I visited a specialist maker of arm prostheses that sells through orthopaedic dealers. They want a myoelectric right hand for adults: a battery-powered hand in a lifelike glove, opened and closed by two muscle signals. Thumb, index and middle finger must grip; the other two need only look right and move along. They expect 100 a year.

What wearers and dealers ask for:
- A pinch of at least 50 N at the tips. The digits must bear 65 N.
- 3 kg carried at the fingertips.
- Opening for an 80 mm drinking glass, and full closing within 2 s.
- A grip that holds for many minutes without draining the battery, also when power fails. The wearer must still be able to free the hand without power or tools, through the glove, with a push of no more than 70 N.
- A wrist turned by the other hand, at least 120 degrees each way, that holds 2 N m. The dealer's fitter sets its stiffness.
- No more than 450 g for mechanism and controller without soft covers, and 220 mm from socket to fingertip with the hand wide open.

What it fits: the dealer makes each forearm socket. It ends in a 48 mm round face, open inside 35 mm, with four M3 screws on a 41 mm circle, which enter the hand by up to 5 mm. Inside is room for electronics of 110 x 45 x 50 mm, plugs included. The battery gives 7.2 V and 3.5 A at peak. Expect sweat from the socket, and dust and splashes on the glove.

The dealer should pay about 3,200 euros, so material and labour should stay near 1,300. The maker is a small precision machine shop with a moulding bench. It will not buy production tooling, only use moulds that it can mill itself, and one person assembles and sets each hand.

---

**One motor for three digits**

The load that sizes everything is 65 N between the tips. The fingers reach 79 mm from their pivot and the thumb 55 mm, so that is 5.1 N m on the finger pair and 3.5 N m on the thumb. The second case is 3 kg at the fingertips. Wide open, they stand about 190 mm from the wrist's friction faces, which gives 5.6 N m of bending there.

Separate motors for thumb and fingers would allow more grips, but they double the motor, gears and driver, and the cost aim doesn't carry that. I use one motor and one sliding crosshead, from which one link pulls the finger pair and another the thumb. Index and middle finger are pressed onto a common bronze hub and a 4 mm crank pin, so they move as one piece.

With a 16.5 mm crank for the fingers and 18 mm for the thumb, a crosshead stroke of 12.6 mm turns the fingers by 47 degrees and the thumb by 45. About 2 mm before closing, 1 mm of stroke brings the finger tips 4.6 mm and the thumb tip 3.8 mm nearer, so 65 N of pinch needs 65 x 8.4 = 550 N at the crosshead. The fingers' link takes about 300 N of it, or up to 580 N when only the fingers meet something. Its eyes have 1.7 mm of rim on each side and are 3 mm thick: 580 / 10.2 = 57 MPa, easy for nickel silver.

**A screw that holds by itself**

The grip must hold without current. A ball screw would be efficient, but it runs back and needs a brake. A plain M4 screw locks if its lead angle is small enough. The coarse 0.7 pitch locks only down to a thread friction of about 0.055; the fine 0.5 pitch has a lead angle of 2.5 degrees and locks down to 0.04, so I take that, steel in a bronze nut.

The motor is a 16 x 34 mm coreless type, with 16 mN m at its 3 A limit. A single gear pair of 11.9:1 with an 11-tooth pinion of module 0.4 would need a 52 mm wheel, and the palm has 19 mm between its plates. Two stages, 11:37 and 11:39, fit: the last wheel is 16.1 mm across. At 92% efficiency the screw gets 16 x 11.9 x 0.92 = 175 mN m, and with a friction of 0.1 it pulls 175 / (1.84 x tan 9.1°) = about 600 N. I trim the current to 550 N on a grip gauge.

Speed pays for this. At 12,700 rpm the nut moves 8.9 mm/s, so full closing takes 1.4 s. A two-speed drive would be quicker, but there is no room for it here.

In line with the screw, the motor with its encoder cap would add 41 mm and break the length limit. It lies beside the screw instead, on the thumb side, with the gears in a closed, greased case in front of the wrist. One thrust ball bearing takes the screw's pull and a second its push.

**Letting go at full grip**

A screw that locks also traps the wearer. A split nut that opens off the screw would drag its threads apart under 550 N, and a slipping clutch depends on how greasy it is. I put the break between nut and crosshead. The nut pushes the crosshead open with its face, but pulls it shut through a hooked lever that catches a 3 mm pin. A button on the lever stands under the lower plate. Pressing it frees the crosshead, whose 4 mm guide pin slides in the nut, and the digits can be pulled wide open. When nut and crosshead meet again, the hook's ramp rides over the pin and it snaps in.

The catch pin lies 0.2 mm below the lever's pivot, so the pull draws the hook shut. At a friction of 0.1 the button needs (550 x 1.2 + 104) / 15 = 51 N; the 104 N mm is the spring. At 0.15 it would be 69 N, so hook and pin are hardened and must stay smooth. After a slippery screw's pull of 1,060 N, even a smooth hook needs (1,060 x 1.2 + 104) / 15 = 92 N. The button must therefore stand 30 mm from the lever's pivot instead of 15, which makes that 46 N, or 64 N at a hook friction of 0.15. With the hook's 17 degrees of swing it would travel 9 mm, too much for the space under the cover, so the catch pin also needs a flat underneath that frees the hook in half the swing; clearance to the wrist's lug, and a guard against chance knocks, have to be worked out.

Crosshead and nut each have fins in grooves of both plates. These keep them from turning, and the groove ends are the stops. A magnet in the nut marks both ends of its travel for two Hall sensors under the palm board; the motor's encoder counts from there.

**Wrist and cables**

The 48 mm ring that is screwed to the socket turns on an acetal bush. Three screws on disc springs clamp it between two acetal faces with 480 N. At a mean radius of 15 mm and a friction of 0.14 to 0.19 that holds 2 to 2.7 N m. The cap floats on its springs, so the front face alone resists bending: one edge starts to lift at 480 x 7.1 = 3.4 N m, and the ring tips at 480 x 17 = 8.2 N m. The fitter sets the screws from the socket's side, and a pin in an arc groove stops the turn at 135 degrees each way.

Cables through the middle would need a hole just where sweat comes in, so the wrist body has a closed web and two 3.4 mm cables pass outside, tied in a saddle. In the socket each needs a loose loop. Laid flat over 100 mm, a cable grows to √(100² + (32 x 2.36)²) = 125 mm at full turn, so the loop gives up 25 mm. The controller is two stacked boards, 85 x 39 mm and 41 mm high on their posts.

**What 100 a year allows**

No casting or plastic tool pays here. Plates, digits and gear case are milled from 6061 and anodised; the wrist's round metal pieces are turned from it. The plates step 4.4 mm inward at the thumb, and that step is milled from the solid. Posts are turned stainless, the links laser-cut with reamed eyes, the gears hobbed. Bearings, dowels, screws and connectors are stock items. The soft inner hand and the glove are silicone, moulded on a mandrel between milled blocks. A bent wire in the inner hand carries ring and little finger along; how well they follow is to be tested.

Assembly starts on the lower plate: posts, then the drive with the digits already linked to it, then the upper plate. The wrist is built apart, slides over the plates with two lugs and takes one screw in each. Board, cables and covers follow. With the covers off and the saddle's tie cut, the wrist leaves after those two screws. The upper plate needs the wrist and the palm board off first, since a lug lies over the plate and one post's screw under the board.

**Against the brief**

- Pinch 50 N: 59 N fully shut and 66 N about 2 mm before that, by calculation; to be tested on the gauge.
- 65 N on the digits: in the finger's shank 32.5 x 55 / (6 x 11² / 6) = 15 MPa; the whole load path is to be tested.
- 3 kg: 5.6 N m, just under 6 with the hand's own weight. The wrist lifts a little at one edge by then, but tips only at 8.2. At a friction of 0.19, though, 350 N of clamping already holds 2 N m, and the ring then tips at 350 x 17 = about 6 N m. The lowest setting that still carries 3 kg must be worked out for the fitter, then tested.
- 80 mm glass: the bare tips open to 104 mm; to be tested with covers.
- Closing in 2 s: 1.4 s at the motor's stated speed, not counting the covers' resistance; to be tested. It is still a slow hand.
- Holding without current: by calculation, down to a thread friction of 0.04; to be tested with the screw greased.
- Release within 70 N: 51 N calculated, with little left if the hook runs rough, and missed at 92 N if the screw is very slippery. With the longer arm, to be tested through both covers.
- Wrist: the stops allow 135 degrees each way; the turn with cables and glove on is to be tested. So is the 2 N m, which depends on acetal's friction.
- Mass 450 g: I budget 370 g, and adding up the pieces gives nearer 400 g; to be weighed.
- Length 220 mm: about 200 mm wide open with covers, met.
- Socket: 48 mm ring, four M3 threads 5.5 mm deep on 41 mm for screws that enter 5 mm, met. The 32 mm cap stands 2.5 mm into the socket's 35 mm opening.
- Electronics room: about 94 x 39 x 41 mm with the drive's plugs in. The plugs of electrodes, switch and battery add to that, and so do the cables' loops; to be tested in a socket.
- Battery: 3 A plus some 50 mA, of 3.5 A allowed, met.
- Two muscle signals: both channels are on the upper board; to be tested on wearers.
- Sweat and splashes: the web is closed, but the frame has no seals and relies on the glove. The boards in socket and palm are bare in the model and still need a coating against sweat; to be tested.
- Cost: not costed. One motor, stock bearings and no production tooling serve it, but prices of all pieces and one person's hours per hand must be added up against the 1,300 euros before release.

Weak spots: the thrust bearing is the weakest piece, rated at about 830 N by my estimate. A very slippery screw could pull 1,060 N at full current, so the trimming matters, and nobody may hang from this hand. But trimming sets the current, and the pull still grows if the screw turns slippery later: both thrust bearings must be rated above 1,060 N, which takes wider seats in gear case and cover, and smaller bearings for the middle gear shaft, whose seats lie only 1.4 mm away. What the hand bears when its wearer grabs a rail has to be tested. The cable loops have little length to spare at full turn and rely on the fitter's lay. The fitter's port must be isolated, because through a bare one a mains-fed computer could give a shock to a wearer with electrodes on. On the signal board an isolator rated for patients to IEC 60601-1 is to pass the port's two data lines. The computer's cable feeds the port's side, so no supply line crosses. This takes a strip of 8 mm without copper, for which the 65 mm between the board's two sockets leave room; the insulation is to be tested on the finished board.

The model that follows still has the short button arm, the round catch pin and the small thrust bearings, its signal board has no isolator yet, and its three boards have no coating. No wearer gets this hand until all five are changed.

design.py (build123d, millimetres) builds the pieces and their assembly, and ends with product, the parts list, where each made piece names the folder of its shop programs. Its other words: bodies: what moves as one, the first standing still; joins: how the copies of a body hold; joints: a tree, each at 0 in the pose drawn; holds_by: the pair that keeps a setting, or hand, or load; lifted: off the floor for this move; stops: copies that meet at the end of a range; loops: pins that close a linkage; couples: gears, screws, belts and cables; springs: their two ends; cables: drawn only; order: each copy with the way it comes from, and how far; show: about six seconds of the product at work; beside: lies by the product; yearly: how many are made in a year; spec: the ratings, loads, sizes and flows of such a product; drives: what moves each axis; tools: tool points with their payload. Part 1 of 3:

FILE: design.py
import math

from build123d import *


# The hand's own frame: x along the forearm toward the elbow, +y toward the thumb, z along the pivots, zero in the wrist body.
EYE = "eye"  # marks a circle that an outline passes round
UP, DOWN = (Align.CENTER, Align.CENTER, Align.MIN), (Align.CENTER, Align.CENTER, Align.MAX)

# ---- Fits and threads
PLAY, PRESS = 0.04, 0.02  # off a running shaft, onto a pressed one
POST_PLAY, HUB_PRESS, REGISTER_PRESS = 0.06, 0.03, 0.06  # the fingers' hub closes a little on its post once it is pressed in
RING_PRESS, RING_SLIP = 0.01, 0.01  # ball bearings: N7 seats, and g6 journals that can float
END_PLAY, LEAD_IN = 0.1, 0.3
PITCH = {2: 0.4, 2.5: 0.45, 3: 0.5, 4: 0.5}  # ISO coarse threads, and the lead screw's fine M4 x 0.5
CLEAR = {2: 2.4, 2.5: 2.9, 3: 3.4}  # ISO 273 clearance holes
SUNK = 2.24  # ISO 10642 head, in diameters
TAP_PAST, DRILL_POINT = 3, 140  # a blind hole is drilled so many pitches past its thread

# ---- Palm frame
GAP, PLATE_T = 19, 3
INSIDE, OUTSIDE = GAP / 2, GAP / 2 + PLATE_T
FINGER_PIVOT, THUMB_PIVOT = (-99, -19.5), (-100, 26)
STAY = (-55, -14)  # third post, under the palm board
REAR_X = -11  # rear edge of the plates
POST_D, POST_SEAT, POST_THREAD = 5, 0.9, 6
CASE_SCREWS = [(-29.5, 1.5), (-29.5, -14.5)]
LUG_SCREW = (-17, 0)
JOGGLE_WAY, JOGGLE_START = -55, 8.5  # the plates step in toward the thumb at 45 degrees: direction and distance from its pivot
PLATE_REAR = [(-34, -18, 6), (-31, -19, 6), (REAR_X, -19, 1), (REAR_X, 19.5, 1), (-29.5, 19.5, 4), (-34, 12, 8)]
NUT_NOTCH = [(-34, -10.5, 3.5), (-45, -10.5, 3.5), (-45, 6, 2)]  # upper plate: nut and screw are greased through it
LEVER_NOTCH = [(-34, -1.5, 3.1), (-64, -1.5, 3.5), (-64, 6, 2)]  # lower plate: the release lever runs in it
PLATE_FRONT = [(-70.5, 6, 8), (*THUMB_PIVOT, 6.5, EYE), (-88, 0, 8), (-89.5, -10, 6), (*FINGER_PIVOT, 5.5, EYE), (-75, -18, 60)]
WINDOW, WINDOW_D = (-81, -12.5), 8  # lower plate

# ---- Digits, each drawn about its pivot
FINGER_T, FINGER_GAP, THUMB_T, EDGE_R = 6, 6.5, 8, 1.5  # the gap takes the soft covers' walls of both fingers
FINGER_CRANK, FINGER_CRANK_WAY = 16.5, 81
THUMB_CRANK = 18
FINGER_OPEN, FINGER_SHUT = 40, -7
HUB_D, HUB_COLLAR = 7, 9
CRANK_PIN_D, CRANK_PIN_L = 4, 18  # ISO 8734 dowel through both fingers
BUSH_D, BUSH_L, BUSH_FLANGE, BUSH_T = 7, 5, 11, 1  # flanged plain bush 5 x 7 x 5
FINGER_TIP, THUMB_TIP = (-62.5, 48, 2.6, EYE), (-49.5, 23, 2.3, EYE)
FINGER_BACK, FINGER_FRONT = [(-59.5, 29, 60), (-47, 8, 14), (0, 0, 7, EYE)], [(-5.5, 7.5, 6), (-46.5, 18, 13)]
THUMB_FRONT, THUMB_BACK = [(-24.5, 17.5, 20), (-3, -5.5, 30)], [(0, 0, 8, EYE), (-17, 20, 50), (-38, 25, 40)]
FINGER_LUG_R, THUMB_LUG_R = 4.4, 3.8
TIP_GROOVE_X, TIP_GROOVE_W, TIP_GROOVE_DEPTH = -43, 1.5, 1  # across both flanks of the thumb
JOGGLE = INSIDE - THUMB_T / 2 - BUSH_T - END_PLAY

# ---- Crosshead and links, between the plates
SCREW_Y = -5  # axis of the lead screw
FINGER_PIN_Y, THUMB_PIN_Y, PIN_D, PIN_L = -10, 7.5, 3, 8  # ISO 8734 dowels
PIN_HOLE, CRANK_HOLE = PIN_D - PRESS, CRANK_PIN_D - PRESS  # undersize dowel reamers
FINGER_LINK, THUMB_LINK, LINK_T, LINK_RIM, LINK_BORE, CRANK_BORE = 21.5, 15.5, 3, 1.7, 3.05, 4.05
CLEVIS, CLEVIS_DEPTH, SAW_D = 3.2, 3.6, 25  # slots for the links
SAW_OFFSET, SAW_WAY = 7.5, -35  # centre of the thumb's slot from its pin
HEAD_H, HEAD_R, LOBE_BACK, HEAD_BACK, CHEEK_Y = 9, 3.4, 4.6, 12, 10.6  # from the link pins and the screw's axis
SPINE_W, SPINE_FROM, SPINE_TOP = 7, 2, 9
FIN_W, FIN_FROM, FIN_TO, FIN_GAP, GROOVE_DEPTH = 4, 2.5, 22, 1, 1  # the crosshead's fins, then the nut's, in one groove of each plate
GUIDE_D, GUIDE_L, GUIDE_IN, GUIDE_Z = 4, 24, 7, -5.8  # ISO 8734 dowel of the crosshead, on which the nut slides

# ---- Nut: its face pushes the crosshead open, and its hook pulls it shut. Sizes run from the link pins
NUT_H, NUT_STEP, NUT_TO, NUT_THREAD, NUT_RELIEF = 7, 27.5, 38, 12, 4.2
MAGNET_D, MAGNET_HOLE, MAGNET_X = 2, 2.05, 19  # its south pole looks toward the palm board

# ---- Release: a sprung lever on the nut hooks over a pin of the crosshead. Its sizes run from its pivot, along x and z
LATCH_X, LATCH_Y, LATCH_SWING = 15.5, 6, 17
LEVER_T, LEVER_BORE, LEVER_SLOT, HOOK_SLOT, HOOK_ROOM = 3, 3.05, 3.2, 3.6, 3  # the crosshead is slotted to HOOK_ROOM from the link pins
CATCH_AT, CATCH_L = (-7, -0.2), 10  # ISO 8734 dowel; it lies below the pivot, so the pull draws the hook shut
HOOK_PLAY, HOOK_BITE, HOOK_LAND, THROAT_ROOM = 0.15, 0.8, 0.7, 0.3  # the hook reaches HOOK_BITE past the pin's middle
LEVER_BELLY = [(-12, -2.2, 1), (-10.5, -6.7, 3), (7.5, -7, 4)]
LEVER_HEEL, LEVER_HORN, THROAT_BACK, LEVER_CORNER, LEVER_EDGE = 4.1, -3.6, -4.8, 1.6, 0.4  # heel and horn stop it on the roof of the nut's slot
BUTTON_AT, BUTTON_L, BUTTON_W, BUTTON_H = (15, -15.3), 9, 8, 3  # the lever's foot, under the lower plate
SPRING_AT, SPRING_BORE = (8, -3), 4.8
SPRING_WIRE, SPRING_D, SPRING_COILS, SPRING_FREE, SPRING_FITTED = 0.6, 4.5, 8, 15.5, 11

# ---- Gears: 11:37 and 11:39 give 11.9 to 1
MODULE, PRESSURE_ANGLE, SHIFT, BACKLASH = 0.4, 20, 0.4, 0.03
PINION_Z, IDLER_Z, WHEEL_Z = 11, 37, 39
IDLER_Y = SCREW_Y + MODULE * (PINION_Z + WHEEL_Z) / 2
MOTOR_Y = IDLER_Y + MODULE * (PINION_Z + IDLER_Z) / 2
WHEEL_W, IDLER_W, IDLER_SEAT, PINION_W = 4, 2.6, 3.5, 3.5

# ---- Motor and gear case
MOTOR_D, MOTOR_L, MOTOR_X, ENCODER_L, OUTLET_D, OUTLET_L = 16, 34, -27, 4, 6, 3
BOSS_D, BOSS_L, SHAFT_D, SHAFT_L, MOTOR_HOLES, MOTOR_THREAD = 6, 1.5, 2, 11.5, 11, 3.5
SHAFT_FLAT, SHAFT_FLAT_L, PINION_PILOT = 0.8, 5, 1.6  # the flat, from the axis
CASE_FRONT, CASE_REAR, CASE_Y = -33, -15, (-19, 23)
POCKET_FLOOR, POCKET_R, POCKET_END, POCKET_CORNER = -23, 8.3, 17.8, 2.6
MOTOR_STEP, MOTOR_SINK_D, MOTOR_SINK, CASE_THREAD = 6, 4.2, 1, 5.8
COVER_Y, COVER_Z, COVER_THREAD, DOWEL_D, DOWEL_L, DOWEL_IN = (-16, 20), 5.5, 4.7, 2.5, 6, 3.5
DOWEL_SLIP = 2.53  # the cover slides onto the two dowels that are pressed into the case
SMALL_BEARING, FRONT_BEARING = (3, 7, 3, 4.3), (5, 11, 5, 6.9)  # 683, 685: bore, outside, width, inner ring
THRUST_BEARING = (5, 10, 4)  # one F5-10M takes the screw's pull, another its push: bore, outside, height
THRUST_ROOM, THRUST_FLOAT = 0.3, 0.2  # round their washers, which centre on the balls; of the screw between them
THRUST_FLANGE_D, THRUST_FLANGE_T = 8, 1  # of the sleeve that carries the rear one
TAIL_STEP = CASE_REAR + THRUST_FLANGE_T + THRUST_FLOAT + THRUST_BEARING[2]
TAIL_X = TAIL_STEP + LEAD_IN  # the screw's 683 lies here, behind the thrust bearing
TAIL_BOSS_D, TAIL_BOSS_END = 13.5, -5  # on the gear cover, inside the wrist adapter
WHEEL_X = POCKET_FLOOR + 0.5  # the screw's wheel bears on the thrust bearing here
IDLER_X = WHEEL_X + WHEEL_W + 0.5
WEB_BORE, RING_RELIEF, SHOULDER_D, TIP_ROOM = 7.6, 5, 4, 0.4

# ---- Lead screw
SCREW_D, SCREW_TIP, SCREW_RELIEF, RELIEF_D, RELIEF_W, JOURNAL_D = 4, -60, -34, 3.2, 2, FRONT_BEARING[0]

# ---- Wrist
WRIST_D, BODY_FRONT, BODY_REAR, RING_REAR, CAP_REAR, WRIST_EDGE = 48, -6, 5.5, 14.5, 17, 0.8
FLANGE_D, CUFF_GROOVE_D, CUFF_GROOVE_X = 46, 43, -8.5
LUG_W, LUG_FRONT, LUG_OUTSIDE, LUG_R, LUG_EDGE = 28, -22, 15.5, 1.4, 0.5
REGISTER_D, REGISTER_END, REGISTER_BORE, ADAPTER_FLOOR, ADAPTER_BORE = 41, 2, 32, -8, 24
CLOCK_AT, CLOCK_L, CLOCK_END, CLOCK_HOLE, CLOCK_DEPTH = (-18.25, 0), 12, 5.2, 2.6, 9.5  # a dowel of the body finds the adapter before the press begins
BODY_WEB, SPIGOT_D, SPIGOT_END, SPIGOT_BORE, SPIGOT_FLOOR = 2.2, 25, 11.5, 12, 5  # the web is closed, against sweat from the socket
CAP_D = 32
CAP_BORE, CAP_PILOT, CAP_PCD, CAP_THREAD, CAP_SINK_D, CAP_SINK, KEY_BORE = 8, 3, 18.5, 5.5, 8.2, 3, 2.55
RING_FRONT, RING_FLOOR, SLEEVE_D, SLEEVE_FLANGE, SLEEVE_T = 5.8, 11, 27, 34, 1
WASHER_BORE, WASHER_T = 25.5, 1  # friction washer
CAP_FRONT = RING_FLOOR + WASHER_T  # the cap rests on that washer, clear of the spigot's end
CAP_SPRING = (4.2, 8, 0.4, 0.49)  # DIN 2093 A disc: bore, outside, thickness, height as fitted; 0.6 high when free, so it presses with 160 N
SOCKET_PCD, SOCKET_THREAD = 41, 5.5  # four blind M3 for the forearm socket
WRIST_TURN, STOP_R, STOP_GROOVE_W, STOP_GROOVE_DEPTH, STOP_IN = 135, 20.5, 3.5, 2, 6
SADDLE_X, SADDLE_FLAT, SADDLE_L, SADDLE_W, SADDLE_H, SADDLE_BASE, SADDLE_GAP = -0.5, 23.5, 11, 10.5, 11, 2.5, 5.5

# ---- Boards
BOARD_T, PAD_T, CLAMP_T = 1.6, 2, 1.5
PALM_BOARD = [(-82, -18, 1), (-35, -18, 1), (-35, -8.5, 1), (-43, -8.5, 1), (-43, 6, 1), (-82, 6, 1)]
CLAMP_SCREWS, BOARD_SCREW, BOARD_HOLE, CLAMP_SIZE = [(-61, -13.7), (-48.5, -13.7)], (-76.5, -12), 2.2, (19, 7.5)
HALL_X, HALL_WINDOW = (-67, -55), 6  # the two Hall sensors lie under the board, in windows of its pad
STACK_AT, STACK_BOARD, STACK_HOLES, STACK_HOLE, STACK_CORNER = (193, 32.5), (85, 39), (77, 31), 3.2, 1.5
LEG_L, SPACER_L, TOP_POST_L, STANDOFF_AF, STUD_L = 20, 8, 10, 5.5, 6
# Side-entry sockets: width, depth, height; and on their boards: x and y of the mouth, direction that it faces
SENSOR_SOCKET, MOTOR_SOCKET, TEST_SOCKET = (9.5, 4.1, 4.3), (13.4, 7, 5.7), (7, 4.1, 4.3)  # JST GH, Molex CLIK-Mate 1.5, JST GH
SWITCH_SOCKET, SWITCH_AT = (5.8, 4.1, 4.3), (27, 18.7, 90)  # JST GH, on the driver board's far edge, for the wearer's on/off switch
FITTING_SOCKET, ELECTRODE_SOCKET = (14, 7.6, 5.5), (20, 7.6, 5.5)  # JST PH
PALM_SENSOR_AT, TEST_AT = (-43.8, 0, 0), (-35.8, -13.3, 0)
DRIVER_SENSOR_AT, DRIVER_MOTOR_AT, FITTING_AT, ELECTRODE_AT = (-41.7, -7.9, 180), (-41.7, 5.4, 180), (-39, 2, 180), (41.7, 0, 0)
SOCKET_WALL, PLUG_OUT, BOOT_L = 0.6, 2.5, 7
BRIDGE_AT, BRIDGE_PITCH, BRIDGE_ROWS, BRIDGE_BASE = (-14, -12.5), 2, 6, 3  # connector between the two boards
CABLE_D, CABLE_MOUTH, CABLE_PINCH = 3.4, 2.8, 0.2  # the cables snap into saddle and clip, which pinch them both
CLIP_AT, CLIP_SIZE, CLIP_HOOP, TIE_X = (54, 37, 20), (11, 20, 1.5), 6, 67
TIE_W, TIE_T, TIE_HEAD = 2.5, 1, (4.7, 5, 3.6)
LOOP_X, LOOP_H, LOOP_WAY = TIE_X + TIE_W, 34, 118  # each cable's service loop, which the wrist's turn draws on: start, height, and direction about x

# ---- Soft covers: x runs from the fingers to the cuff, +y is the back of the hand, +z the thumb's side
# Sleeve rows: x, y of palm and back, z of both edges, swell of the thumb's ball, sag of the far side, twist, slant of the cut.
# Digits: the z of each one's plane, then x, y and radius at each station from knuckle to tip; little finger first, thumb last.
# Both covers have their thumb on the wrist's axis, and index and middle finger on either side of it, as the mechanism has.
# The inner hand is moulded to the mechanism opened by 7 degrees; worn, it is turned over about x, and its zero lies at x = -6.5 of the hand.
# Its web is full enough at the thumb's root to clear the thumb's boss
INNER_CUFF = 26.5
INNER_WALL, GLOVE_WALL = 2, 1
INNER_FORM = dict(
    rows=[(0, -INNER_CUFF, INNER_CUFF, -INNER_CUFF, INNER_CUFF), (-15, -INNER_CUFF, INNER_CUFF, -INNER_CUFF, INNER_CUFF), (-30, -26, 27, -29, 26, 1), (-46, -23, 29, -34, 24, 10),
          (-61, -16, 32, -40, 21, 31), (-77, -10, 37, -45, 23, 49)],
    digits=[(-38, (-99, 18, 10), (-113, 12, 7.5), (-123, 8, 7.5), (-131, 3, 7), (-136, -1, 6)),
            (-23, (-105, 20, 11), (-119, 17, 9), (-133, 12, 8.5), (-143, 1, 8), (-151, -10, 7)),
            (-7.5, (-108, 20, 13.5), (-123, 16, 11.5), (-138, 13, 10.5), (-150, -1, 8.5), (-160.5, -21, 7.5)),
            (7.5, (-107, 18, 14), (-123, 15, 11), (-138, 14, 10), (-150, -1, 8), (-160.5, -20.5, 8)),
            (0, (-91.5, -31, 16.5), (-104, -45, 10.5), (-116, -46, 8.5), (-127, -49, 9.5), (-140, -54, 7.5))],
    heel=(-92, -4, -41), web=6, folds=5, half=7, wall=INNER_WALL)
GLOVE_FORM = dict(
    rows=[(0, -54, 55, -22, 22, 0, 0.35, -40, 5), (-56, -42, 52, -23, 23, 0, 0.35, -38, 4), (-118, -31, 43, -24, 24, 0, 0.25, -32), (-168, -23, 35, -27, 27, 0, 0.1, -15),
          (-202, -17, 32, -32, 26), (-222, -14, 37, -40, 25, 11), (-241, -9, 43, -48, 24, 33)],
    digits=[(-42, (-264, 29, 10), (-278, 28, 7.5), (-291, 25, 7.5), (-303, 21, 7), (-313, 16, 6)),
            (-25.5, (-267, 31, 11), (-284, 31, 9), (-301, 29, 8.5), (-317, 21, 8), (-331, 13, 7)),
            (-8.5, (-269, 32, 12), (-285, 34, 10.5), (-303, 33, 10), (-323, 21, 9), (-341, 12, 7)),
            (8.5, (-267, 24, 12.5), (-285, 21, 11), (-303, 19, 11), (-321, 10, 9.5), (-338, 0, 7)),
            (0, (-258, -22, 13.5), (-271, -26, 10), (-284, -27, 9.5), (-298, -26, 10), (-311, -29, 8))],
    heel=(-254, 0, -43), web=4, folds=0, half=7.8, wall=GLOVE_WALL)
KNUCKLE_HALF, FOLD_HEIGHT = 11, 1.5  # half a knuckle's width, and the height of the web's folds, on the cage
BEAD_D, BEAD_W, CUFF_LINE_X, CUFF_LINE_R = 55, 3, -9, 1  # the inner hand's cuff
BEAD_BORE = CUFF_GROOVE_D - 1.5  # inside, its bead is stretched into the wrist's groove
CABLE_PORTS, PORT_L = [(-46, -10, 20), (-22, -12, 40)], 12  # x, z and slant of two slots in its palm side
WIRE_D, WIRE_R, WIRE_LEGS, WIRE_BACK, WIRE_END = 2, 3.75, (33, 35, 25), 5, 6  # finger wire: reach into middle, ring and little finger
WIRE_AT, WIRE_SLOPE, WIRE_ROLL = (-102, 21, -11.8), 17.5, -12  # its place in the inner hand


# ---- Linkage
def polar(r, degrees, centre=(0, 0)):
    return centre[0] + r * math.cos(math.radians(degrees)), centre[1] + r * math.sin(math.radians(degrees))


def heading(a, b):
    return math.degrees(math.atan2(b[1] - a[1], b[0] - a[0]))


def crosshead_x(finger_angle):
    """Where the link pins stand when the fingers have turned so far."""
    x, y = polar(FINGER_CRANK, FINGER_CRANK_WAY + finger_angle, FINGER_PIVOT)
    return x + math.sqrt(FINGER_LINK ** 2 - (y - FINGER_PIN_Y) ** 2)


def thumb_crank_way(x):
    """Direction of the thumb's crank when the link pins stand at x."""
    span = math.dist(THUMB_PIVOT, (x, THUMB_PIN_Y))
    return heading(THUMB_PIVOT, (x, THUMB_PIN_Y)) - math.degrees(math.acos((THUMB_CRANK ** 2 + span ** 2 - THUMB_LINK ** 2) / (2 * THUMB_CRANK * span)))


PIN_X, OPEN_X, SHUT_X = crosshead_x(0), crosshead_x(FINGER_OPEN), crosshead_x(FINGER_SHUT)
FINGER_LUG, THUMB_LUG = polar(FINGER_CRANK, FINGER_CRANK_WAY), polar(THUMB_CRANK, thumb_crank_way(PIN_X))
SAW_AT = polar(SAW_OFFSET, SAW_WAY, THUMB_LUG)
GROOVE_X = (OPEN_X + FIN_FROM, SHUT_X + FIN_TO)  # one end stops the crosshead, the other the nut


# ---- Sketches and holes that several pieces use
def outline(*marks):
    """A face of lines and arcs, anticlockwise. A mark is a corner (x, y, radius) or an eye (x, y, radius, EYE)."""
    lines, edges = [], []
    for a, b in zip(marks, marks[1:] + marks[:1]):
        ra, rb, span = a[2] * (EYE in a), b[2] * (EYE in b), Vector(b[:2]) - Vector(a[:2])
        way = span.normalized().rotate(Axis.Z, math.degrees(math.asin((ra - rb) / span.length)))
        out = Vector(way.Y, -way.X)
        lines.append([Vector(a[:2]) + out * ra, Vector(b[:2]) + out * rb, way])
    for i, mark in enumerate(marks):
        if EYE not in mark:
            cut = mark[2] * math.tan(math.radians(lines[i - 1][2].get_angle(lines[i][2])) / 2)
            lines[i - 1][1] -= lines[i - 1][2] * cut
            lines[i][0] += lines[i][2] * cut
    for i, (start, end, _) in enumerate(lines):
        if (start - lines[i - 1][1]).length > 1e-6:
            edges.append(Edge.make_tangent_arc(lines[i - 1][1], lines[i - 1][2], start))
        edges.append(Edge.make_line(start, end))
    return Face(Wire(edges))


def broken(*corners):
    """A lathe's contour (diameter, z) from corners (diameter, z, chamfer), each with its chamfer cut."""
    points = []
    for i, (d, z, *edge) in enumerate(corners):
        here = Vector(d / 2, z)
        near = [Vector(c[0] / 2, c[1]) for c in (corners[i - 1], corners[(i + 1) % len(corners)])]
        points += [here + (p - here).normalized() * edge[0] for p in near] if edge else [here]
    return [(2 * p.X, p.Y) for p in points]


def half_section(contour):
    return Face(Wire.make_polygon([(d / 2, 0, z) for d, z in contour]))


def tip_d(teeth, shift):
    return MODULE * (teeth + 2 + 2 * shift)


def gear(teeth, shift):
    """An involute spur gear, with a tooth on +x."""
    alpha, pitch = math.radians(PRESSURE_ANGLE), MODULE * teeth / 2
    base, tip, root = pitch * math.cos(alpha), tip_d(teeth, shift) / 2, pitch + MODULE * (shift - 1.25)
    thickness = MODULE * (math.pi / 2 + 2 * shift * math.tan(alpha)) - BACKLASH

    def flank(r, side, n):
        roll = math.acos(min(base / r, 1))
        return polar(r, 360 * n / teeth + side * math.degrees(thickness / 2 / pitch + math.tan(alpha) - alpha - math.tan(roll) + roll))

    edges = []
    for n in range(teeth):
        rise, fall = ([flank(r, side, n) for r in (root, (root + tip) / 2, tip)] for side in (-1, 1))
        edges += [Edge.make_three_point_arc(*rise), Edge.make_line(rise[2], fall[2]), Edge.make_three_point_arc(*fall[::-1]), Edge.make_line(fall[0], flank(root, -1, n + 1))]
    return Face(Wire(edges))


def drill(d, depth, mouth=0, thread=None):
    """Drills down from the current locations, to depth at full diameter. mouth: the countersink's diameter; thread: (size, depth) tapped in it."""
    size, tapped = thread or (d, depth)
    point = d / 2 / math.tan(math.radians(DRILL_POINT / 2))
    top = [(mouth, 0), (size, (size - mouth) / 2)] if mouth else [(size, 0)]
    step = [(size, -tapped), (d, -tapped)] if tapped < depth else []
    add(Solid.revolve(half_section([(0, 0), *top, *step, (d if step else size, -depth), (0, -depth - point)]), 360, Axis.Z), mode=Mode.SUBTRACT)


def tap(size, depth):
    drill(size - PITCH[size], depth + TAP_PAST * PITCH[size], size + LEAD_IN, (size, depth))


def tap_through(size, depth):
    drill(size, depth, size + LEAD_IN)


def countersink(size, depth):
    drill(CLEAR[size], depth, SUNK * size)


def seat(d, depth, edge=LEAD_IN):
    """A flat-bottomed bore with a lead-in, down from the current locations."""
    add(Solid.revolve(half_section([(0, 0), (d + 2 * edge, 0), (d, -edge), (d, -depth), (0, -depth)]), 360, Axis.Z), mode=Mode.SUBTRACT)


def on_side(side, z, *points):
    """Locations on the face at side * z, looking into it."""
    return Locations(*(Location((x, y, side * z), (0 if side > 0 else 180, 0, 0)) for x, y in points))


def on_end(side, x, *points):
    """Locations at (y, z) on the face at x, which looks toward side."""
    return Locations(*(Location((x, y, z), (0, 90 * side, 0)) for y, z in points))


def turned(contour):
    with BuildPart() as piece:
        revolve(half_section(contour), Axis.Z)
    return piece.part


# ---- Digits
FINGER_OUTLINE = (FINGER_TIP, *FINGER_BACK, (*FINGER_LUG, FINGER_LUG_R, EYE), *FINGER_FRONT)
THUMB_OUTLINE = (THUMB_TIP, *THUMB_FRONT, (*THUMB_LUG, THUMB_LUG_R, EYE), *THUMB_BACK)


def make_finger():
    with BuildPart() as finger:
        extrude(outline(*FINGER_OUTLINE), amount=FINGER_T / 2, both=True)
        fillet(finger.faces().filter_by(Plane.XY).edges(), EDGE_R)
        for side in (1, -1):
            with on_side(side, FINGER_T / 2, (0, 0)):
                seat(HUB_D, FINGER_T)
            with on_side(side, FINGER_T / 2, FINGER_LUG):
                seat(CRANK_HOLE, FINGER_T)
    return finger.part


def make_thumb():
    with BuildPart() as thumb:
        extrude(outline(*THUMB_OUTLINE), amount=THUMB_T / 2, both=True)
        fillet(thumb.faces().filter_by(Plane.XY).edges(), EDGE_R)
        for side in (1, -1):
            with on_side(side, THUMB_T / 2, (0, 0)):
                seat(BUSH_D, THUMB_T)
            with on_side(side, THUMB_T / 2, THUMB_LUG):
                seat(PIN_HOLE, THUMB_T)
            with on_side(side, THUMB_T / 2, (TIP_GROOVE_X, THUMB_TIP[1])):
                Box(TIP_GROOVE_W, 2 * THUMB_T, TIP_GROOVE_DEPTH, align=DOWN, mode=Mode.SUBTRACT)
        with Locations(SAW_AT):
            Cylinder(SAW_D / 2, CLEVIS, mode=Mode.SUBTRACT)  # sawn slot for the link
    return thumb.part


HUB_END = INSIDE - END_PLAY
HUB = broken((POST_D, HUB_END, 0.2), (HUB_D + HUB_PRESS, HUB_END, LEAD_IN), (HUB_D + HUB_PRESS, FINGER_GAP / 2), (HUB_COLLAR, FINGER_GAP / 2),
             (HUB_COLLAR, -FINGER_GAP / 2), (HUB_D + HUB_PRESS, -FINGER_GAP / 2), (HUB_D + HUB_PRESS, -HUB_END, LEAD_IN), (POST_D, -HUB_END, 0.2))


def make_finger_hub():
    return turned(HUB)


# ---- Links and crosshead
FINGER_LINK_EYES, THUMB_LINK_EYES = ((0, LINK_BORE), (FINGER_LINK, CRANK_BORE)), ((0, LINK_BORE), (THUMB_LINK, LINK_BORE))


def link_outline(eyes):
    return outline(*((x, 0, d / 2 + LINK_RIM, EYE) for x, d in eyes))


def link(eyes):
    with BuildPart() as piece:
        extrude(link_outline(eyes), amount=LINK_T)
        for x, d in eyes:
            with Locations((x, 0, LINK_T)):
                seat(d, LINK_T, 0.2)
    return piece.part


def make_finger_link():
    return link(FINGER_LINK_EYES)


def make_thumb_link():
    return link(THUMB_LINK_EYES)


HEAD_PINS = [(0, FINGER_PIN_Y - SCREW_Y), (0, THUMB_PIN_Y - SCREW_Y)]
FIN_TOP = INSIDE + GROOVE_DEPTH - END_PLAY
FIN_HALF = (FIN_W - END_PLAY) / 2
CROSSHEAD_OUTLINE = ((*HEAD_PINS[0], HEAD_R, EYE), (LOBE_BACK, HEAD_PINS[0][1] - HEAD_R, 4), (HEAD_BACK, -SPINE_W / 2 - 1, 1), (HEAD_BACK, CHEEK_Y, 1),
                     (LOBE_BACK, CHEEK_Y, 2.1), (LOBE_BACK, HEAD_PINS[1][1] + HEAD_R, 1), (*HEAD_PINS[1], HEAD_R, EYE))
NUT_OUTLINE = ((HEAD_BACK, -SPINE_W / 2, 1), (NUT_TO, -SPINE_W / 2, 0.5), (NUT_TO, SPINE_W / 2, 0.5), (NUT_STEP, SPINE_W / 2, 3.5), (NUT_STEP, CHEEK_Y, 1), (HEAD_BACK, CHEEK_Y, 1))
CATCH_X, CATCH_Z = LATCH_X + CATCH_AT[0], CATCH_AT[1]
GUIDE_HOLE, GUIDE_BORE, ROOF = GUIDE_D - PRESS, GUIDE_D + PLAY, NUT_H / 2


def block(x0, x1, y0, y1):
    return outline((x0, y0, 1), (x1, y0, 1), (x1, y1, 1), (x0, y1, 1))


def slot(x0, x1, y, width):
    return outline((x0 + width / 2, y, width / 2, EYE), (x1 - width / 2, y, width / 2, EYE))


HEAD_FIN, NUT_FIN = (FIN_FROM, HEAD_BACK - FIN_GAP / 2, 0, 2 * FIN_HALF), (HEAD_BACK + FIN_GAP / 2, FIN_TO, 0, 2 * FIN_HALF)
HEAD_SPINE, NUT_SPINE, NUT_CROWN = (SPINE_FROM, HEAD_BACK, -SPINE_W / 2, SPINE_W / 2), (HEAD_BACK, NUT_STEP, -SPINE_W / 2, SPINE_W / 2), (HEAD_BACK, NUT_STEP, -SPINE_W / 2, CHEEK_Y)
GROOVE = (*GROOVE_X, SCREW_Y, FIN_W)
SPRING_X, SPRING_SEAT = LATCH_X + SPRING_AT[0], SPRING_AT[1] + SPRING_FITTED


def on_cheek(x, z):
    """A location on the cheek of crosshead or nut, looking into it."""
    return Location((x, CHEEK_Y, z), (-90, 0, 0))


def make_crosshead():
    """It carries both link pins and the pin that the nut's hook pulls; its fins slide in the plates."""
    with BuildPart() as head:
        extrude(outline(*CROSSHEAD_OUTLINE), amount=HEAD_H / 2, both=True)
        extrude(block(*HEAD_SPINE), amount=SPINE_TOP, both=True)
        extrude(slot(*HEAD_FIN), amount=FIN_TOP, both=True)
        with Locations((CLEVIS_DEPTH, 0, 0)):
            Box(SAW_D, 2 * SAW_D, CLEVIS, align=(Align.MAX, Align.CENTER, Align.CENTER), mode=Mode.SUBTRACT)
        with Locations((HOOK_ROOM, LATCH_Y, 0)):
            Box(SAW_D, HOOK_SLOT, SAW_D, align=(Align.MIN, Align.CENTER, Align.CENTER), mode=Mode.SUBTRACT)
        with on_side(1, HEAD_H / 2, *HEAD_PINS):
            seat(PIN_HOLE, HEAD_H)
        with Locations(on_cheek(CATCH_X, CATCH_Z)):
            drill(PIN_HOLE, CATCH_L + 1, PIN_HOLE + 2 * LEAD_IN)
        with on_end(1, HEAD_BACK, (0, GUIDE_Z)):
            drill(GUIDE_HOLE, GUIDE_IN + 1, GUIDE_HOLE + 2 * LEAD_IN)
    return head.part


def make_nut():
    """Tapped M4 x 0.5 at its tail. It carries the lever and the magnet, and its own fins keep it from turning and stop it 1.9 short of the screw's shoulder."""
    with BuildPart() as nut:
        extrude(outline(*NUT_OUTLINE), amount=NUT_H / 2, both=True)
        extrude(block(*NUT_CROWN), amount=SPINE_TOP)
        extrude(block(*NUT_SPINE), amount=-SPINE_TOP)
        extrude(slot(*NUT_FIN), amount=FIN_TOP, both=True)
        with on_side(1, FIN_TOP, (MAGNET_X, 0)):
            drill(MAGNET_HOLE, MAGNET_D)
        with Locations((SPRING_X, LATCH_Y, SPRING_SEAT)):
            Cylinder(SPRING_BORE / 2, GAP, align=DOWN, mode=Mode.SUBTRACT)
        with Locations((HEAD_BACK, LATCH_Y, ROOF)):
            Box(SAW_D, LEVER_SLOT, SAW_D, align=(Align.MIN, Align.CENTER, Align.MAX), mode=Mode.SUBTRACT)
        with Locations(on_cheek(LATCH_X, 0)):
            drill(PIN_HOLE, CHEEK_Y, PIN_HOLE + 2 * LEAD_IN)
        with on_end(-1, HEAD_BACK, (0, GUIDE_Z)):
            seat(GUIDE_BORE, NUT_STEP - HEAD_BACK)
        with on_end(-1, HEAD_BACK, (0, 0)):
            drill(NUT_RELIEF, NUT_TO - NUT_THREAD - HEAD_BACK)
        with on_end(1, NUT_TO, (0, 0)):
            tap_through(SCREW_D, NUT_THREAD)
    return nut.part


HOOK_FACE, HOOK_TOP, THROAT = CATCH_AT[0] - PIN_D / 2 - HOOK_PLAY, CATCH_Z + HOOK_BITE, CATCH_Z - PIN_D / 2 - THROAT_ROOM
BUTTON = [(*polar(up, 90 - LATCH_SWING, polar(along * BUTTON_L / 2, -LATCH_SWING, BUTTON_AT)), 1) for along, up in ((-1, 0), (1, 0), (1, BUTTON_H), (-1, BUTTON_H))]
CROWN_X = ROOF * math.tan(math.radians(LATCH_SWING / 2))
LEVER_OUTLINE = (*LEVER_BELLY, *BUTTON[:3], (SPRING_AT[0] + SPRING_D, SPRING_AT[1], 3), (LEVER_HEEL, SPRING_AT[1], LEVER_CORNER),
                 (LEVER_HEEL, ROOF - (LEVER_HEEL - CROWN_X) * math.tan(math.radians(LATCH_SWING)), LEVER_EDGE), (CROWN_X, ROOF, 12), (LEVER_HORN, ROOF, LEVER_EDGE),
                 (THROAT_BACK, THROAT, LEVER_CORNER), (HOOK_FACE, THROAT, LEVER_CORNER), (HOOK_FACE, HOOK_TOP, LEVER_EDGE), (HOOK_FACE - HOOK_LAND, HOOK_TOP, LEVER_EDGE))


def make_release_lever():
    """Its button tips the hook off the crosshead's pin; the ramp of its nose rides over that pin again when nut and crosshead meet."""
    with BuildPart() as lever:
        extrude(outline(*LEVER_OUTLINE), amount=LEVER_T / 2, both=True)
        extrude(Plane.XY.offset(LEVER_T / 2) * outline(*BUTTON), amount=-BUTTON_W)
        with on_side(1, LEVER_T / 2, (0, 0)):
            seat(LEVER_BORE, LEVER_T, 0.2)
    return lever.part


def make_lever_spring():
    return turned([(SPRING_D - 2 * SPRING_WIRE, 0), (SPRING_D, 0), (SPRING_D, SPRING_FITTED), (SPRING_D - 2 * SPRING_WIRE, SPRING_FITTED)])


# ---- Frame
PLATE_OUTLINE = {1: (*PLATE_REAR, *NUT_NOTCH, *PLATE_FRONT), -1: (*PLATE_REAR, *LEVER_NOTCH, *PLATE_FRONT)}
JOGGLE_INNER = JOGGLE_START + PLATE_T * math.tan(math.radians(22.5))


def plate(side):
    """A side plate, as it lies on that side of the palm. Its joggle is milled from the solid."""
    arm = Plane(THUMB_PIVOT, x_dir=polar(1, JOGGLE_WAY), z_dir=polar(1, JOGGLE_WAY - 90))
    far = 120
    section = [(-far, INSIDE - JOGGLE), (JOGGLE_INNER, INSIDE - JOGGLE), (JOGGLE_INNER + JOGGLE, INSIDE), (far, INSIDE),
               (far, OUTSIDE), (JOGGLE_START + JOGGLE, OUTSIDE), (JOGGLE_START, OUTSIDE - JOGGLE), (-far, OUTSIDE - JOGGLE)]
    with BuildPart() as piece:
        extrude(outline(*PLATE_OUTLINE[side]), amount=side * 2 * OUTSIDE)
        extrude(arm * Face(Wire.make_polygon([(s, side * z) for s, z in section])), amount=far, both=True, mode=Mode.INTERSECT)
        extrude(slot(*GROOVE), amount=side * (INSIDE + GROOVE_DEPTH), mode=Mode.SUBTRACT)
        for points, step in (([FINGER_PIVOT, STAY], 0), ([THUMB_PIVOT], JOGGLE)):
            with on_side(side, OUTSIDE - step, *points):
                countersink(3, PLATE_T)
            with on_side(-side, step - INSIDE, *points):
                seat(POST_D, POST_SEAT, 0.2)
        with on_side(side, OUTSIDE, *CASE_SCREWS):
            countersink(2.5, PLATE_T)
        with on_side(side, OUTSIDE, LUG_SCREW):
            tap_through(3, PLATE_T)
        if side > 0:
            with on_side(side, OUTSIDE, *CLAMP_SCREWS, BOARD_SCREW):
                tap_through(2, PLATE_T)
        else:
            with on_side(side, OUTSIDE, WINDOW):
                seat(WINDOW_D, PLATE_T)
    return piece.part


def make_upper_plate():
    return plate(1)


def make_lower_plate():
    return plate(-1)


POST_END, THUMB_POST_END = INSIDE + POST_SEAT, INSIDE - JOGGLE + POST_SEAT


def post_contour(end):
    return broken((0, end), (POST_D - POST_PLAY, end, 0.2), (POST_D - POST_PLAY, -end, 0.2), (0, -end))


def make_post():
    with BuildPart() as post:
        revolve(half_section(post_contour(POST_END)), Axis.Z)
        for side in (1, -1):
            with on_side(side, POST_END, (0, 0)):
                tap(3, POST_THREAD)
    return post.part


def make_thumb_post():
    with BuildPart() as post:
        revolve(half_section(post_contour(THUMB_POST_END)), Axis.Z)
        for side in (1, -1):
            with on_side(side, THUMB_POST_END, (0, 0)):
                tap_through(3, 2 * THUMB_POST_END)
    return post.part


# ---- Gear case, drawn in the hand's frame
POCKET = ((SCREW_Y, 0, POCKET_R, EYE), (POCKET_END, -POCKET_R, POCKET_CORNER), (POCKET_END, POCKET_R, POCKET_CORNER))
COVER_SCREWS, COVER_DOWELS = [(y, z) for y in COVER_Y for z in (-COVER_Z, COVER_Z)], [(y, 0) for y in COVER_Y]
MOTOR_SCREWS = [(MOTOR_Y, z) for z in (-MOTOR_HOLES / 2, MOTOR_HOLES / 2)]
CASE_OUTLINE = ((CASE_Y[0], -INSIDE, 1), (CASE_Y[1], -INSIDE, 3), (CASE_Y[1], INSIDE, 3), (CASE_Y[0], INSIDE, 1))
SMALL_SEAT, FRONT_SEAT, DOWEL_HOLE = SMALL_BEARING[1] - RING_PRESS, FRONT_BEARING[1] - RING_PRESS, DOWEL_D - PRESS
THRUST_BORE, GRIP_SEAT, OPEN_SEAT = THRUST_BEARING[1] + THRUST_ROOM, POCKET_FLOOR - WHEEL_X + THRUST_BEARING[2], TAIL_STEP - CASE_REAR
TAIL_SEAT = TAIL_X + SMALL_BEARING[2] - TAIL_STEP


def make_gear_case():
    with BuildPart() as case:
        extrude(Plane.YZ.offset(CASE_FRONT) * outline(*CASE_OUTLINE), amount=CASE_REAR - CASE_FRONT)
        with Locations((MOTOR_X, MOTOR_STEP, 0)):
            Box(MOTOR_L, 2 * MOTOR_D, 2 * GAP, align=(Align.MAX, Align.MIN, Align.CENTER), mode=Mode.SUBTRACT)  # step for the motor
        extrude(Plane.YZ.offset(POCKET_FLOOR) * outline(*POCKET), amount=CASE_REAR - POCKET_FLOOR, mode=Mode.SUBTRACT)
        with on_end(-1, CASE_FRONT, (SCREW_Y, 0)):
            seat(FRONT_SEAT, FRONT_BEARING[2])  # for a 685
        with on_end(1, POCKET_FLOOR, (SCREW_Y, 0)):
            seat(THRUST_BORE, GRIP_SEAT)  # for an F5-10M
            drill(WEB_BORE, POCKET_FLOOR - CASE_FRONT)
        with on_end(1, POCKET_FLOOR, (IDLER_Y, 0)):
            seat(SMALL_SEAT, SMALL_BEARING[2])  # for a 683
            seat(RING_RELIEF, SMALL_BEARING[2] + LEAD_IN)
        with on_end(-1, MOTOR_X, (MOTOR_Y, 0)):
            seat(BOSS_D, POCKET_FLOOR - MOTOR_X)  # centres the motor
        with on_end(1, POCKET_FLOOR, *MOTOR_SCREWS):
            Cylinder(MOTOR_SINK_D / 2, MOTOR_SINK, align=DOWN, mode=Mode.SUBTRACT)
            drill(CLEAR[2], POCKET_FLOOR - MOTOR_X)
        with on_end(1, CASE_REAR, *COVER_SCREWS):
            tap(2, COVER_THREAD)
        with on_end(1, CASE_REAR, *COVER_DOWELS):
            drill(DOWEL_HOLE, DOWEL_IN + 1, DOWEL_D + LEAD_IN)
        for side in (1, -1):
            with on_side(side, INSIDE, *CASE_SCREWS):
                tap(2.5, CASE_THREAD)
            with on_side(side, INSIDE, LUG_SCREW):
                Cylinder(3 / 2, TIP_ROOM, align=DOWN, mode=Mode.SUBTRACT)  # keeps the lug's screw from bottoming
    return case.part


def tail_boss():
    return Face(Wire.make_circle(TAIL_BOSS_D / 2, Plane((SCREW_Y, 0))))


def make_gear_cover():
    with BuildPart() as cover:
        extrude(Plane.YZ.offset(CASE_REAR) * outline(*CASE_OUTLINE), amount=REAR_X - CASE_REAR)
        extrude(Plane.YZ.offset(REAR_X) * tail_boss(), amount=TAIL_BOSS_END - REAR_X)
        with on_end(-1, CASE_REAR, (IDLER_Y, 0)):
            seat(SMALL_SEAT, SMALL_BEARING[2])  # for a 683
            seat(RING_RELIEF, SMALL_BEARING[2] + LEAD_IN)
        with on_end(-1, CASE_REAR, (SCREW_Y, 0)):
            seat(THRUST_BORE, OPEN_SEAT)  # for an F5-10M
        with on_end(-1, TAIL_STEP, (SCREW_Y, 0)):
            seat(SMALL_SEAT, TAIL_SEAT, END_PLAY)  # for a 683
            seat(RING_RELIEF, TAIL_SEAT + LEAD_IN)
        with on_end(-1, CASE_REAR, *COVER_DOWELS):
            drill(DOWEL_SLIP, REAR_X - CASE_REAR, DOWEL_SLIP + LEAD_IN)
        with on_end(1, REAR_X, *COVER_SCREWS):
            countersink(2, REAR_X - CASE_REAR)
    return cover.part


# ---- Shafts and gears; z is the hand's x
FRONT_JOURNAL, SMALL_JOURNAL = JOURNAL_D - RING_SLIP, SMALL_BEARING[0] - RING_SLIP
SCREW_END, THRUST_X = TAIL_X + SMALL_BEARING[2], CASE_REAR + THRUST_FLANGE_T
LEAD_SCREW = broken((0, SCREW_TIP), (SCREW_D, SCREW_TIP, 0.5), (SCREW_D, SCREW_RELIEF - RELIEF_W), (RELIEF_D, SCREW_RELIEF - RELIEF_W), (RELIEF_D, SCREW_RELIEF), (FRONT_JOURNAL, SCREW_RELIEF, LEAD_IN),
                    (FRONT_JOURNAL, WHEEL_X), (tip_d(WHEEL_Z, -SHIFT), WHEEL_X), (tip_d(WHEEL_Z, -SHIFT), WHEEL_X + WHEEL_W), (SHOULDER_D, WHEEL_X + WHEEL_W),
                    (SHOULDER_D, CASE_REAR), (SMALL_JOURNAL, CASE_REAR), (SMALL_JOURNAL, SCREW_END, LEAD_IN), (0, SCREW_END))
THRUST_SLEEVE = broken((SMALL_BEARING[0] + PLAY, THRUST_X + THRUST_BEARING[2]), (JOURNAL_D - PLAY, THRUST_X + THRUST_BEARING[2], LEAD_IN), (JOURNAL_D - PLAY, THRUST_X),
                       (THRUST_FLANGE_D, THRUST_X), (THRUST_FLANGE_D, CASE_REAR), (SMALL_BEARING[0] + PLAY, CASE_REAR, END_PLAY))
IDLER_FRONT, IDLER_END = POCKET_FLOOR - SMALL_BEARING[2], CASE_REAR + SMALL_BEARING[2]
IDLER_PINION = broken((0, IDLER_FRONT), (SMALL_JOURNAL, IDLER_FRONT, LEAD_IN), (SMALL_JOURNAL, POCKET_FLOOR), (IDLER_SEAT, POCKET_FLOOR), (IDLER_SEAT, WHEEL_X),
                      (tip_d(PINION_Z, SHIFT), WHEEL_X), (tip_d(PINION_Z, SHIFT), IDLER_X), (IDLER_SEAT + PRESS, IDLER_X),
                      (IDLER_SEAT + PRESS, CASE_REAR - END_PLAY), (SMALL_JOURNAL, CASE_REAR - END_PLAY), (SMALL_JOURNAL, IDLER_END, LEAD_IN), (0, IDLER_END))
IDLER_WHEEL = broken((IDLER_SEAT, IDLER_W, 0.2), (tip_d(IDLER_Z, -SHIFT), IDLER_W), (tip_d(IDLER_Z, -SHIFT), 0), (IDLER_SEAT, 0))
MOTOR_PINION = broken((PINION_PILOT, PINION_W), (tip_d(PINION_Z, SHIFT), PINION_W), (tip_d(PINION_Z, SHIFT), 0), (PINION_PILOT, 0))


def hob(teeth, shift, z0, z1):
    """Cuts the tooth gaps between z0 and z1 out of the blank."""
    gaps = Face(Wire.make_circle(tip_d(teeth, shift)), [gear(teeth, shift).outer_wire()])
    extrude(Plane.XY.offset(z0) * gaps, amount=z1 - z0, dir=(0, 0, 1), mode=Mode.SUBTRACT)


def make_lead_screw():
    # M4 x 0.5 screw, journals and the last wheel in one piece
    with BuildPart() as screw:
        revolve(half_section(LEAD_SCREW), Axis.Z)
        hob(WHEEL_Z, -SHIFT, WHEEL_X, WHEEL_X + WHEEL_W)
    return screw.part


def make_thrust_sleeve():
    # It passes the screw's push to the rear thrust bearing, and goes on after the idler's wheel, which it overlaps
    return turned(THRUST_SLEEVE)


def make_idler_pinion():
    with BuildPart() as pinion:
        revolve(half_section(IDLER_PINION), Axis.Z)
        hob(PINION_Z, SHIFT, WHEEL_X, IDLER_X)
    return pinion.part


def make_idler_wheel():
    with BuildPart() as wheel:
        revolve(half_section(IDLER_WHEEL), Axis.Z)
        hob(IDLER_Z, -SHIFT, 0, IDLER_W)
    return wheel.part


def pinion_bore():
    # A broached D for the motor's flatted shaft, with room for the retaining compound
    return Circle((SHAFT_D + PLAY) / 2).face().split(Plane.YZ.offset(SHAFT_FLAT + PLAY / 2), Keep.BOTTOM)


def make_motor_pinion():
    bore = pinion_bore()
    with BuildPart() as pinion:
        revolve(half_section(MOTOR_PINION), Axis.Z)
        extrude(bore, amount=PINION_W, mode=Mode.SUBTRACT)
        hob(PINION_Z, SHIFT, 0, PINION_W)
    return pinion.part

# ---- Wrist; z is the hand's x, and x the hand's -z
ADAPTER = broken((ADAPTER_BORE, ADAPTER_FLOOR), (REGISTER_BORE, ADAPTER_FLOOR), (REGISTER_BORE, REGISTER_END, LEAD_IN), (REGISTER_D + REGISTER_PRESS, REGISTER_END, 0.5), (REGISTER_D + REGISTER_PRESS, BODY_FRONT),
                 (CUFF_GROOVE_D, BODY_FRONT), (CUFF_GROOVE_D, CUFF_GROOVE_X), (FLANGE_D, CUFF_GROOVE_X), (FLANGE_D, REAR_X), (ADAPTER_BORE, REAR_X))
BODY = broken((0, SPIGOT_FLOOR), (SPIGOT_BORE, SPIGOT_FLOOR), (SPIGOT_BORE, SPIGOT_END, LEAD_IN), (SPIGOT_D - END_PLAY, SPIGOT_END, 0.5), (SPIGOT_D - END_PLAY, BODY_REAR), (WRIST_D, BODY_REAR, WRIST_EDGE),
              (WRIST_D, BODY_FRONT, WRIST_EDGE), (REGISTER_D, BODY_FRONT, LEAD_IN), (REGISTER_D, BODY_WEB), (0, BODY_WEB))
RING = broken((SLEEVE_D, RING_FLOOR, 0.2), (CAP_D + 0.4, RING_FLOOR), (CAP_D + 0.4, RING_REAR, LEAD_IN), (WRIST_D, RING_REAR, WRIST_EDGE), (WRIST_D, RING_FRONT, WRIST_EDGE),
              (SLEEVE_FLANGE + 1, RING_FRONT), (SLEEVE_FLANGE + 1, BODY_REAR + SLEEVE_T), (SLEEVE_D, BODY_REAR + SLEEVE_T, 0.5))
SLEEVE = broken((SPIGOT_D, RING_FLOOR - 0.2), (SLEEVE_D + REGISTER_PRESS, RING_FLOOR - 0.2, LEAD_IN), (SLEEVE_D + REGISTER_PRESS, BODY_REAR + SLEEVE_T), (SLEEVE_FLANGE, BODY_REAR + SLEEVE_T),
                (SLEEVE_FLANGE, BODY_REAR), (SPIGOT_D, BODY_REAR, 0.5))
CAP = broken((CAP_BORE, CAP_REAR, LEAD_IN), (CAP_D, CAP_REAR, WRIST_EDGE), (CAP_D, CAP_FRONT), (SPIGOT_BORE - PLAY, CAP_FRONT), (SPIGOT_BORE - PLAY, CAP_FRONT - CAP_PILOT, LEAD_IN), (CAP_BORE, CAP_FRONT - CAP_PILOT))
CAP_SCREWS, CAP_KEY, SOCKET_SCREWS = [polar(CAP_PCD / 2, 120 * n) for n in range(3)], polar(CAP_PCD / 2, 180), [polar(SOCKET_PCD / 2, 45 + 90 * n) for n in range(4)]
CAP_SEAT = CAP_REAR - CAP_SINK
STOP_ARC = WRIST_TURN - math.degrees((STOP_GROOVE_W - PIN_D) / 2 / STOP_R)


def lug_outline(side):
    x0, x1 = sorted((side * (OUTSIDE + END_PLAY / 2), side * LUG_OUTSIDE))
    return outline((x0, -LUG_W / 2, LUG_R), (x1, -LUG_W / 2, LUG_R), (x1, LUG_W / 2, LUG_R), (x0, LUG_W / 2, LUG_R))


def toward_saddle(radius):
    return Locations(Location((0, radius, SADDLE_X), (-90, 0, 0)))


def make_wrist_adapter():
    with BuildPart() as adapter:
        revolve(half_section(ADAPTER), Axis.Z)
        for side in (1, -1):
            extrude(Plane.XY.offset(LUG_FRONT) * lug_outline(side), amount=REAR_X - LUG_FRONT)
        chamfer(adapter.edges().group_by(Axis.Z)[0], LUG_EDGE)
        for side in (1, -1):
            with on_end(side, side * LUG_OUTSIDE, LUG_SCREW[::-1]):
                countersink(3, LUG_OUTSIDE - OUTSIDE)
        with toward_saddle(WRIST_D / 2):
            drill(2.5, WRIST_D / 2 - REGISTER_BORE / 2 + 1)  # M2.5 for the saddle's screw, which locks the wrist body
        with on_side(1, REGISTER_END, CLOCK_AT):
            drill(CLOCK_HOLE, CLOCK_DEPTH, CLOCK_HOLE + LEAD_IN)
    return adapter.part


def stop_groove():
    return SlotArc(Edge.make_circle(STOP_R, start_angle=-STOP_ARC, end_angle=STOP_ARC), STOP_GROOVE_W).face()


def make_wrist_body():
    groove = Pos(0, 0, BODY_REAR) * stop_groove()
    with BuildPart() as body:
        revolve(half_section(BODY), Axis.Z)
        extrude(groove, amount=STOP_GROOVE_DEPTH, dir=(0, 0, -1), mode=Mode.SUBTRACT)  # the stop pin runs here
        with on_side(1, SPIGOT_END, *CAP_SCREWS):
            tap(3, CAP_THREAD)
        with on_side(1, SPIGOT_END, CAP_KEY):
            drill(DOWEL_HOLE, DOWEL_IN + 1, DOWEL_D + LEAD_IN)
        with on_side(1, BODY_REAR, CLOCK_AT):
            drill(DOWEL_HOLE, BODY_REAR - BODY_WEB, DOWEL_D + LEAD_IN)
        with toward_saddle(SADDLE_FLAT):
            Box(WRIST_D, WRIST_D, WRIST_D, align=UP, mode=Mode.SUBTRACT)  # flat for the saddle
            drill(CLEAR[2.5], SADDLE_FLAT - REGISTER_D / 2 + 1)
    return body.part


def make_socket_ring():
    """Screwed into the forearm socket; the hand turns in it against the friction of the bush's flange and the washer."""
    with BuildPart() as ring:
        revolve(half_section(RING), Axis.Z)
        with on_side(1, RING_REAR, *SOCKET_SCREWS):
            tap(3, SOCKET_THREAD)
        with on_side(-1, -RING_FRONT, (STOP_R, 0)):
            drill(PIN_HOLE, STOP_IN + 1, PIN_D + LEAD_IN)
    return ring.part


def make_wrist_bush():
    # Pressed into the socket ring, which closes its bore to about 0.04 of play; its flange bears on the wrist body
    return turned(SLEEVE)


def make_friction_washer():
    # Between the cap and the socket ring's floor
    with BuildPart() as washer:
        Cylinder(CAP_D / 2, WASHER_T, align=UP)
        Hole(WASHER_BORE / 2)
    return washer.part


def make_wrist_cap():
    with BuildPart() as cap:
        revolve(half_section(CAP), Axis.Z)
        with on_side(1, CAP_REAR, *CAP_SCREWS):
            seat(CAP_SINK_D, CAP_SINK)  # guides the disc springs
            drill(CLEAR[3], CAP_REAR - CAP_FRONT)
        with on_side(1, CAP_REAR, CAP_KEY):
            drill(KEY_BORE, CAP_REAR - CAP_FRONT)  # it slides on a dowel, which keeps the friction's torque off the screws
    return cap.part


# ---- Boards and their insulators
PALM_HOLES = [*CLAMP_SCREWS, BOARD_SCREW]
STACK_POSTS = [(x * STACK_HOLES[0] / 2, y * STACK_HOLES[1] / 2) for x in (-1, 1) for y in (-1, 1)]


def rounded(x, y, length, width, r):
    return tuple((x + a * length / 2, y + b * width / 2, r) for a, b in ((-1, -1), (1, -1), (1, 1), (-1, 1)))


STACK_OUTLINE = rounded(0, 0, *STACK_BOARD, STACK_CORNER)
CLAMP_OUTLINE = rounded((CLAMP_SCREWS[0][0] + CLAMP_SCREWS[1][0]) / 2, CLAMP_SCREWS[0][1], *CLAMP_SIZE, 1)
HALL_WINDOWS = [rounded(x, SCREW_Y, HALL_WINDOW, HALL_WINDOW, 1) for x in HALL_X]


def flat_piece(marks, thickness, holes, d, windows=()):
    with BuildPart() as piece:
        extrude(outline(*marks), amount=thickness)
        with Locations(*holes):
            Hole(d / 2)
        for window in windows:
            extrude(outline(*window), amount=thickness, mode=Mode.SUBTRACT)
    return piece.part


def make_palm_board():
    return flat_piece(PALM_BOARD, BOARD_T, PALM_HOLES, BOARD_HOLE)


def make_board_pad():
    return flat_piece(PALM_BOARD, PAD_T, PALM_HOLES, CLEAR[2], HALL_WINDOWS)


def make_board_clamp():
    return flat_piece(CLAMP_OUTLINE, CLAMP_T, CLAMP_SCREWS, CLEAR[2])


def make_driver_board():
    return flat_piece(STACK_OUTLINE, BOARD_T, STACK_POSTS, STACK_HOLE)


def make_signal_board():
    return flat_piece(STACK_OUTLINE, BOARD_T, STACK_POSTS, STACK_HOLE)


# ---- Soft covers
def mean(points):
    return sum(points, Vector()) / len(points)
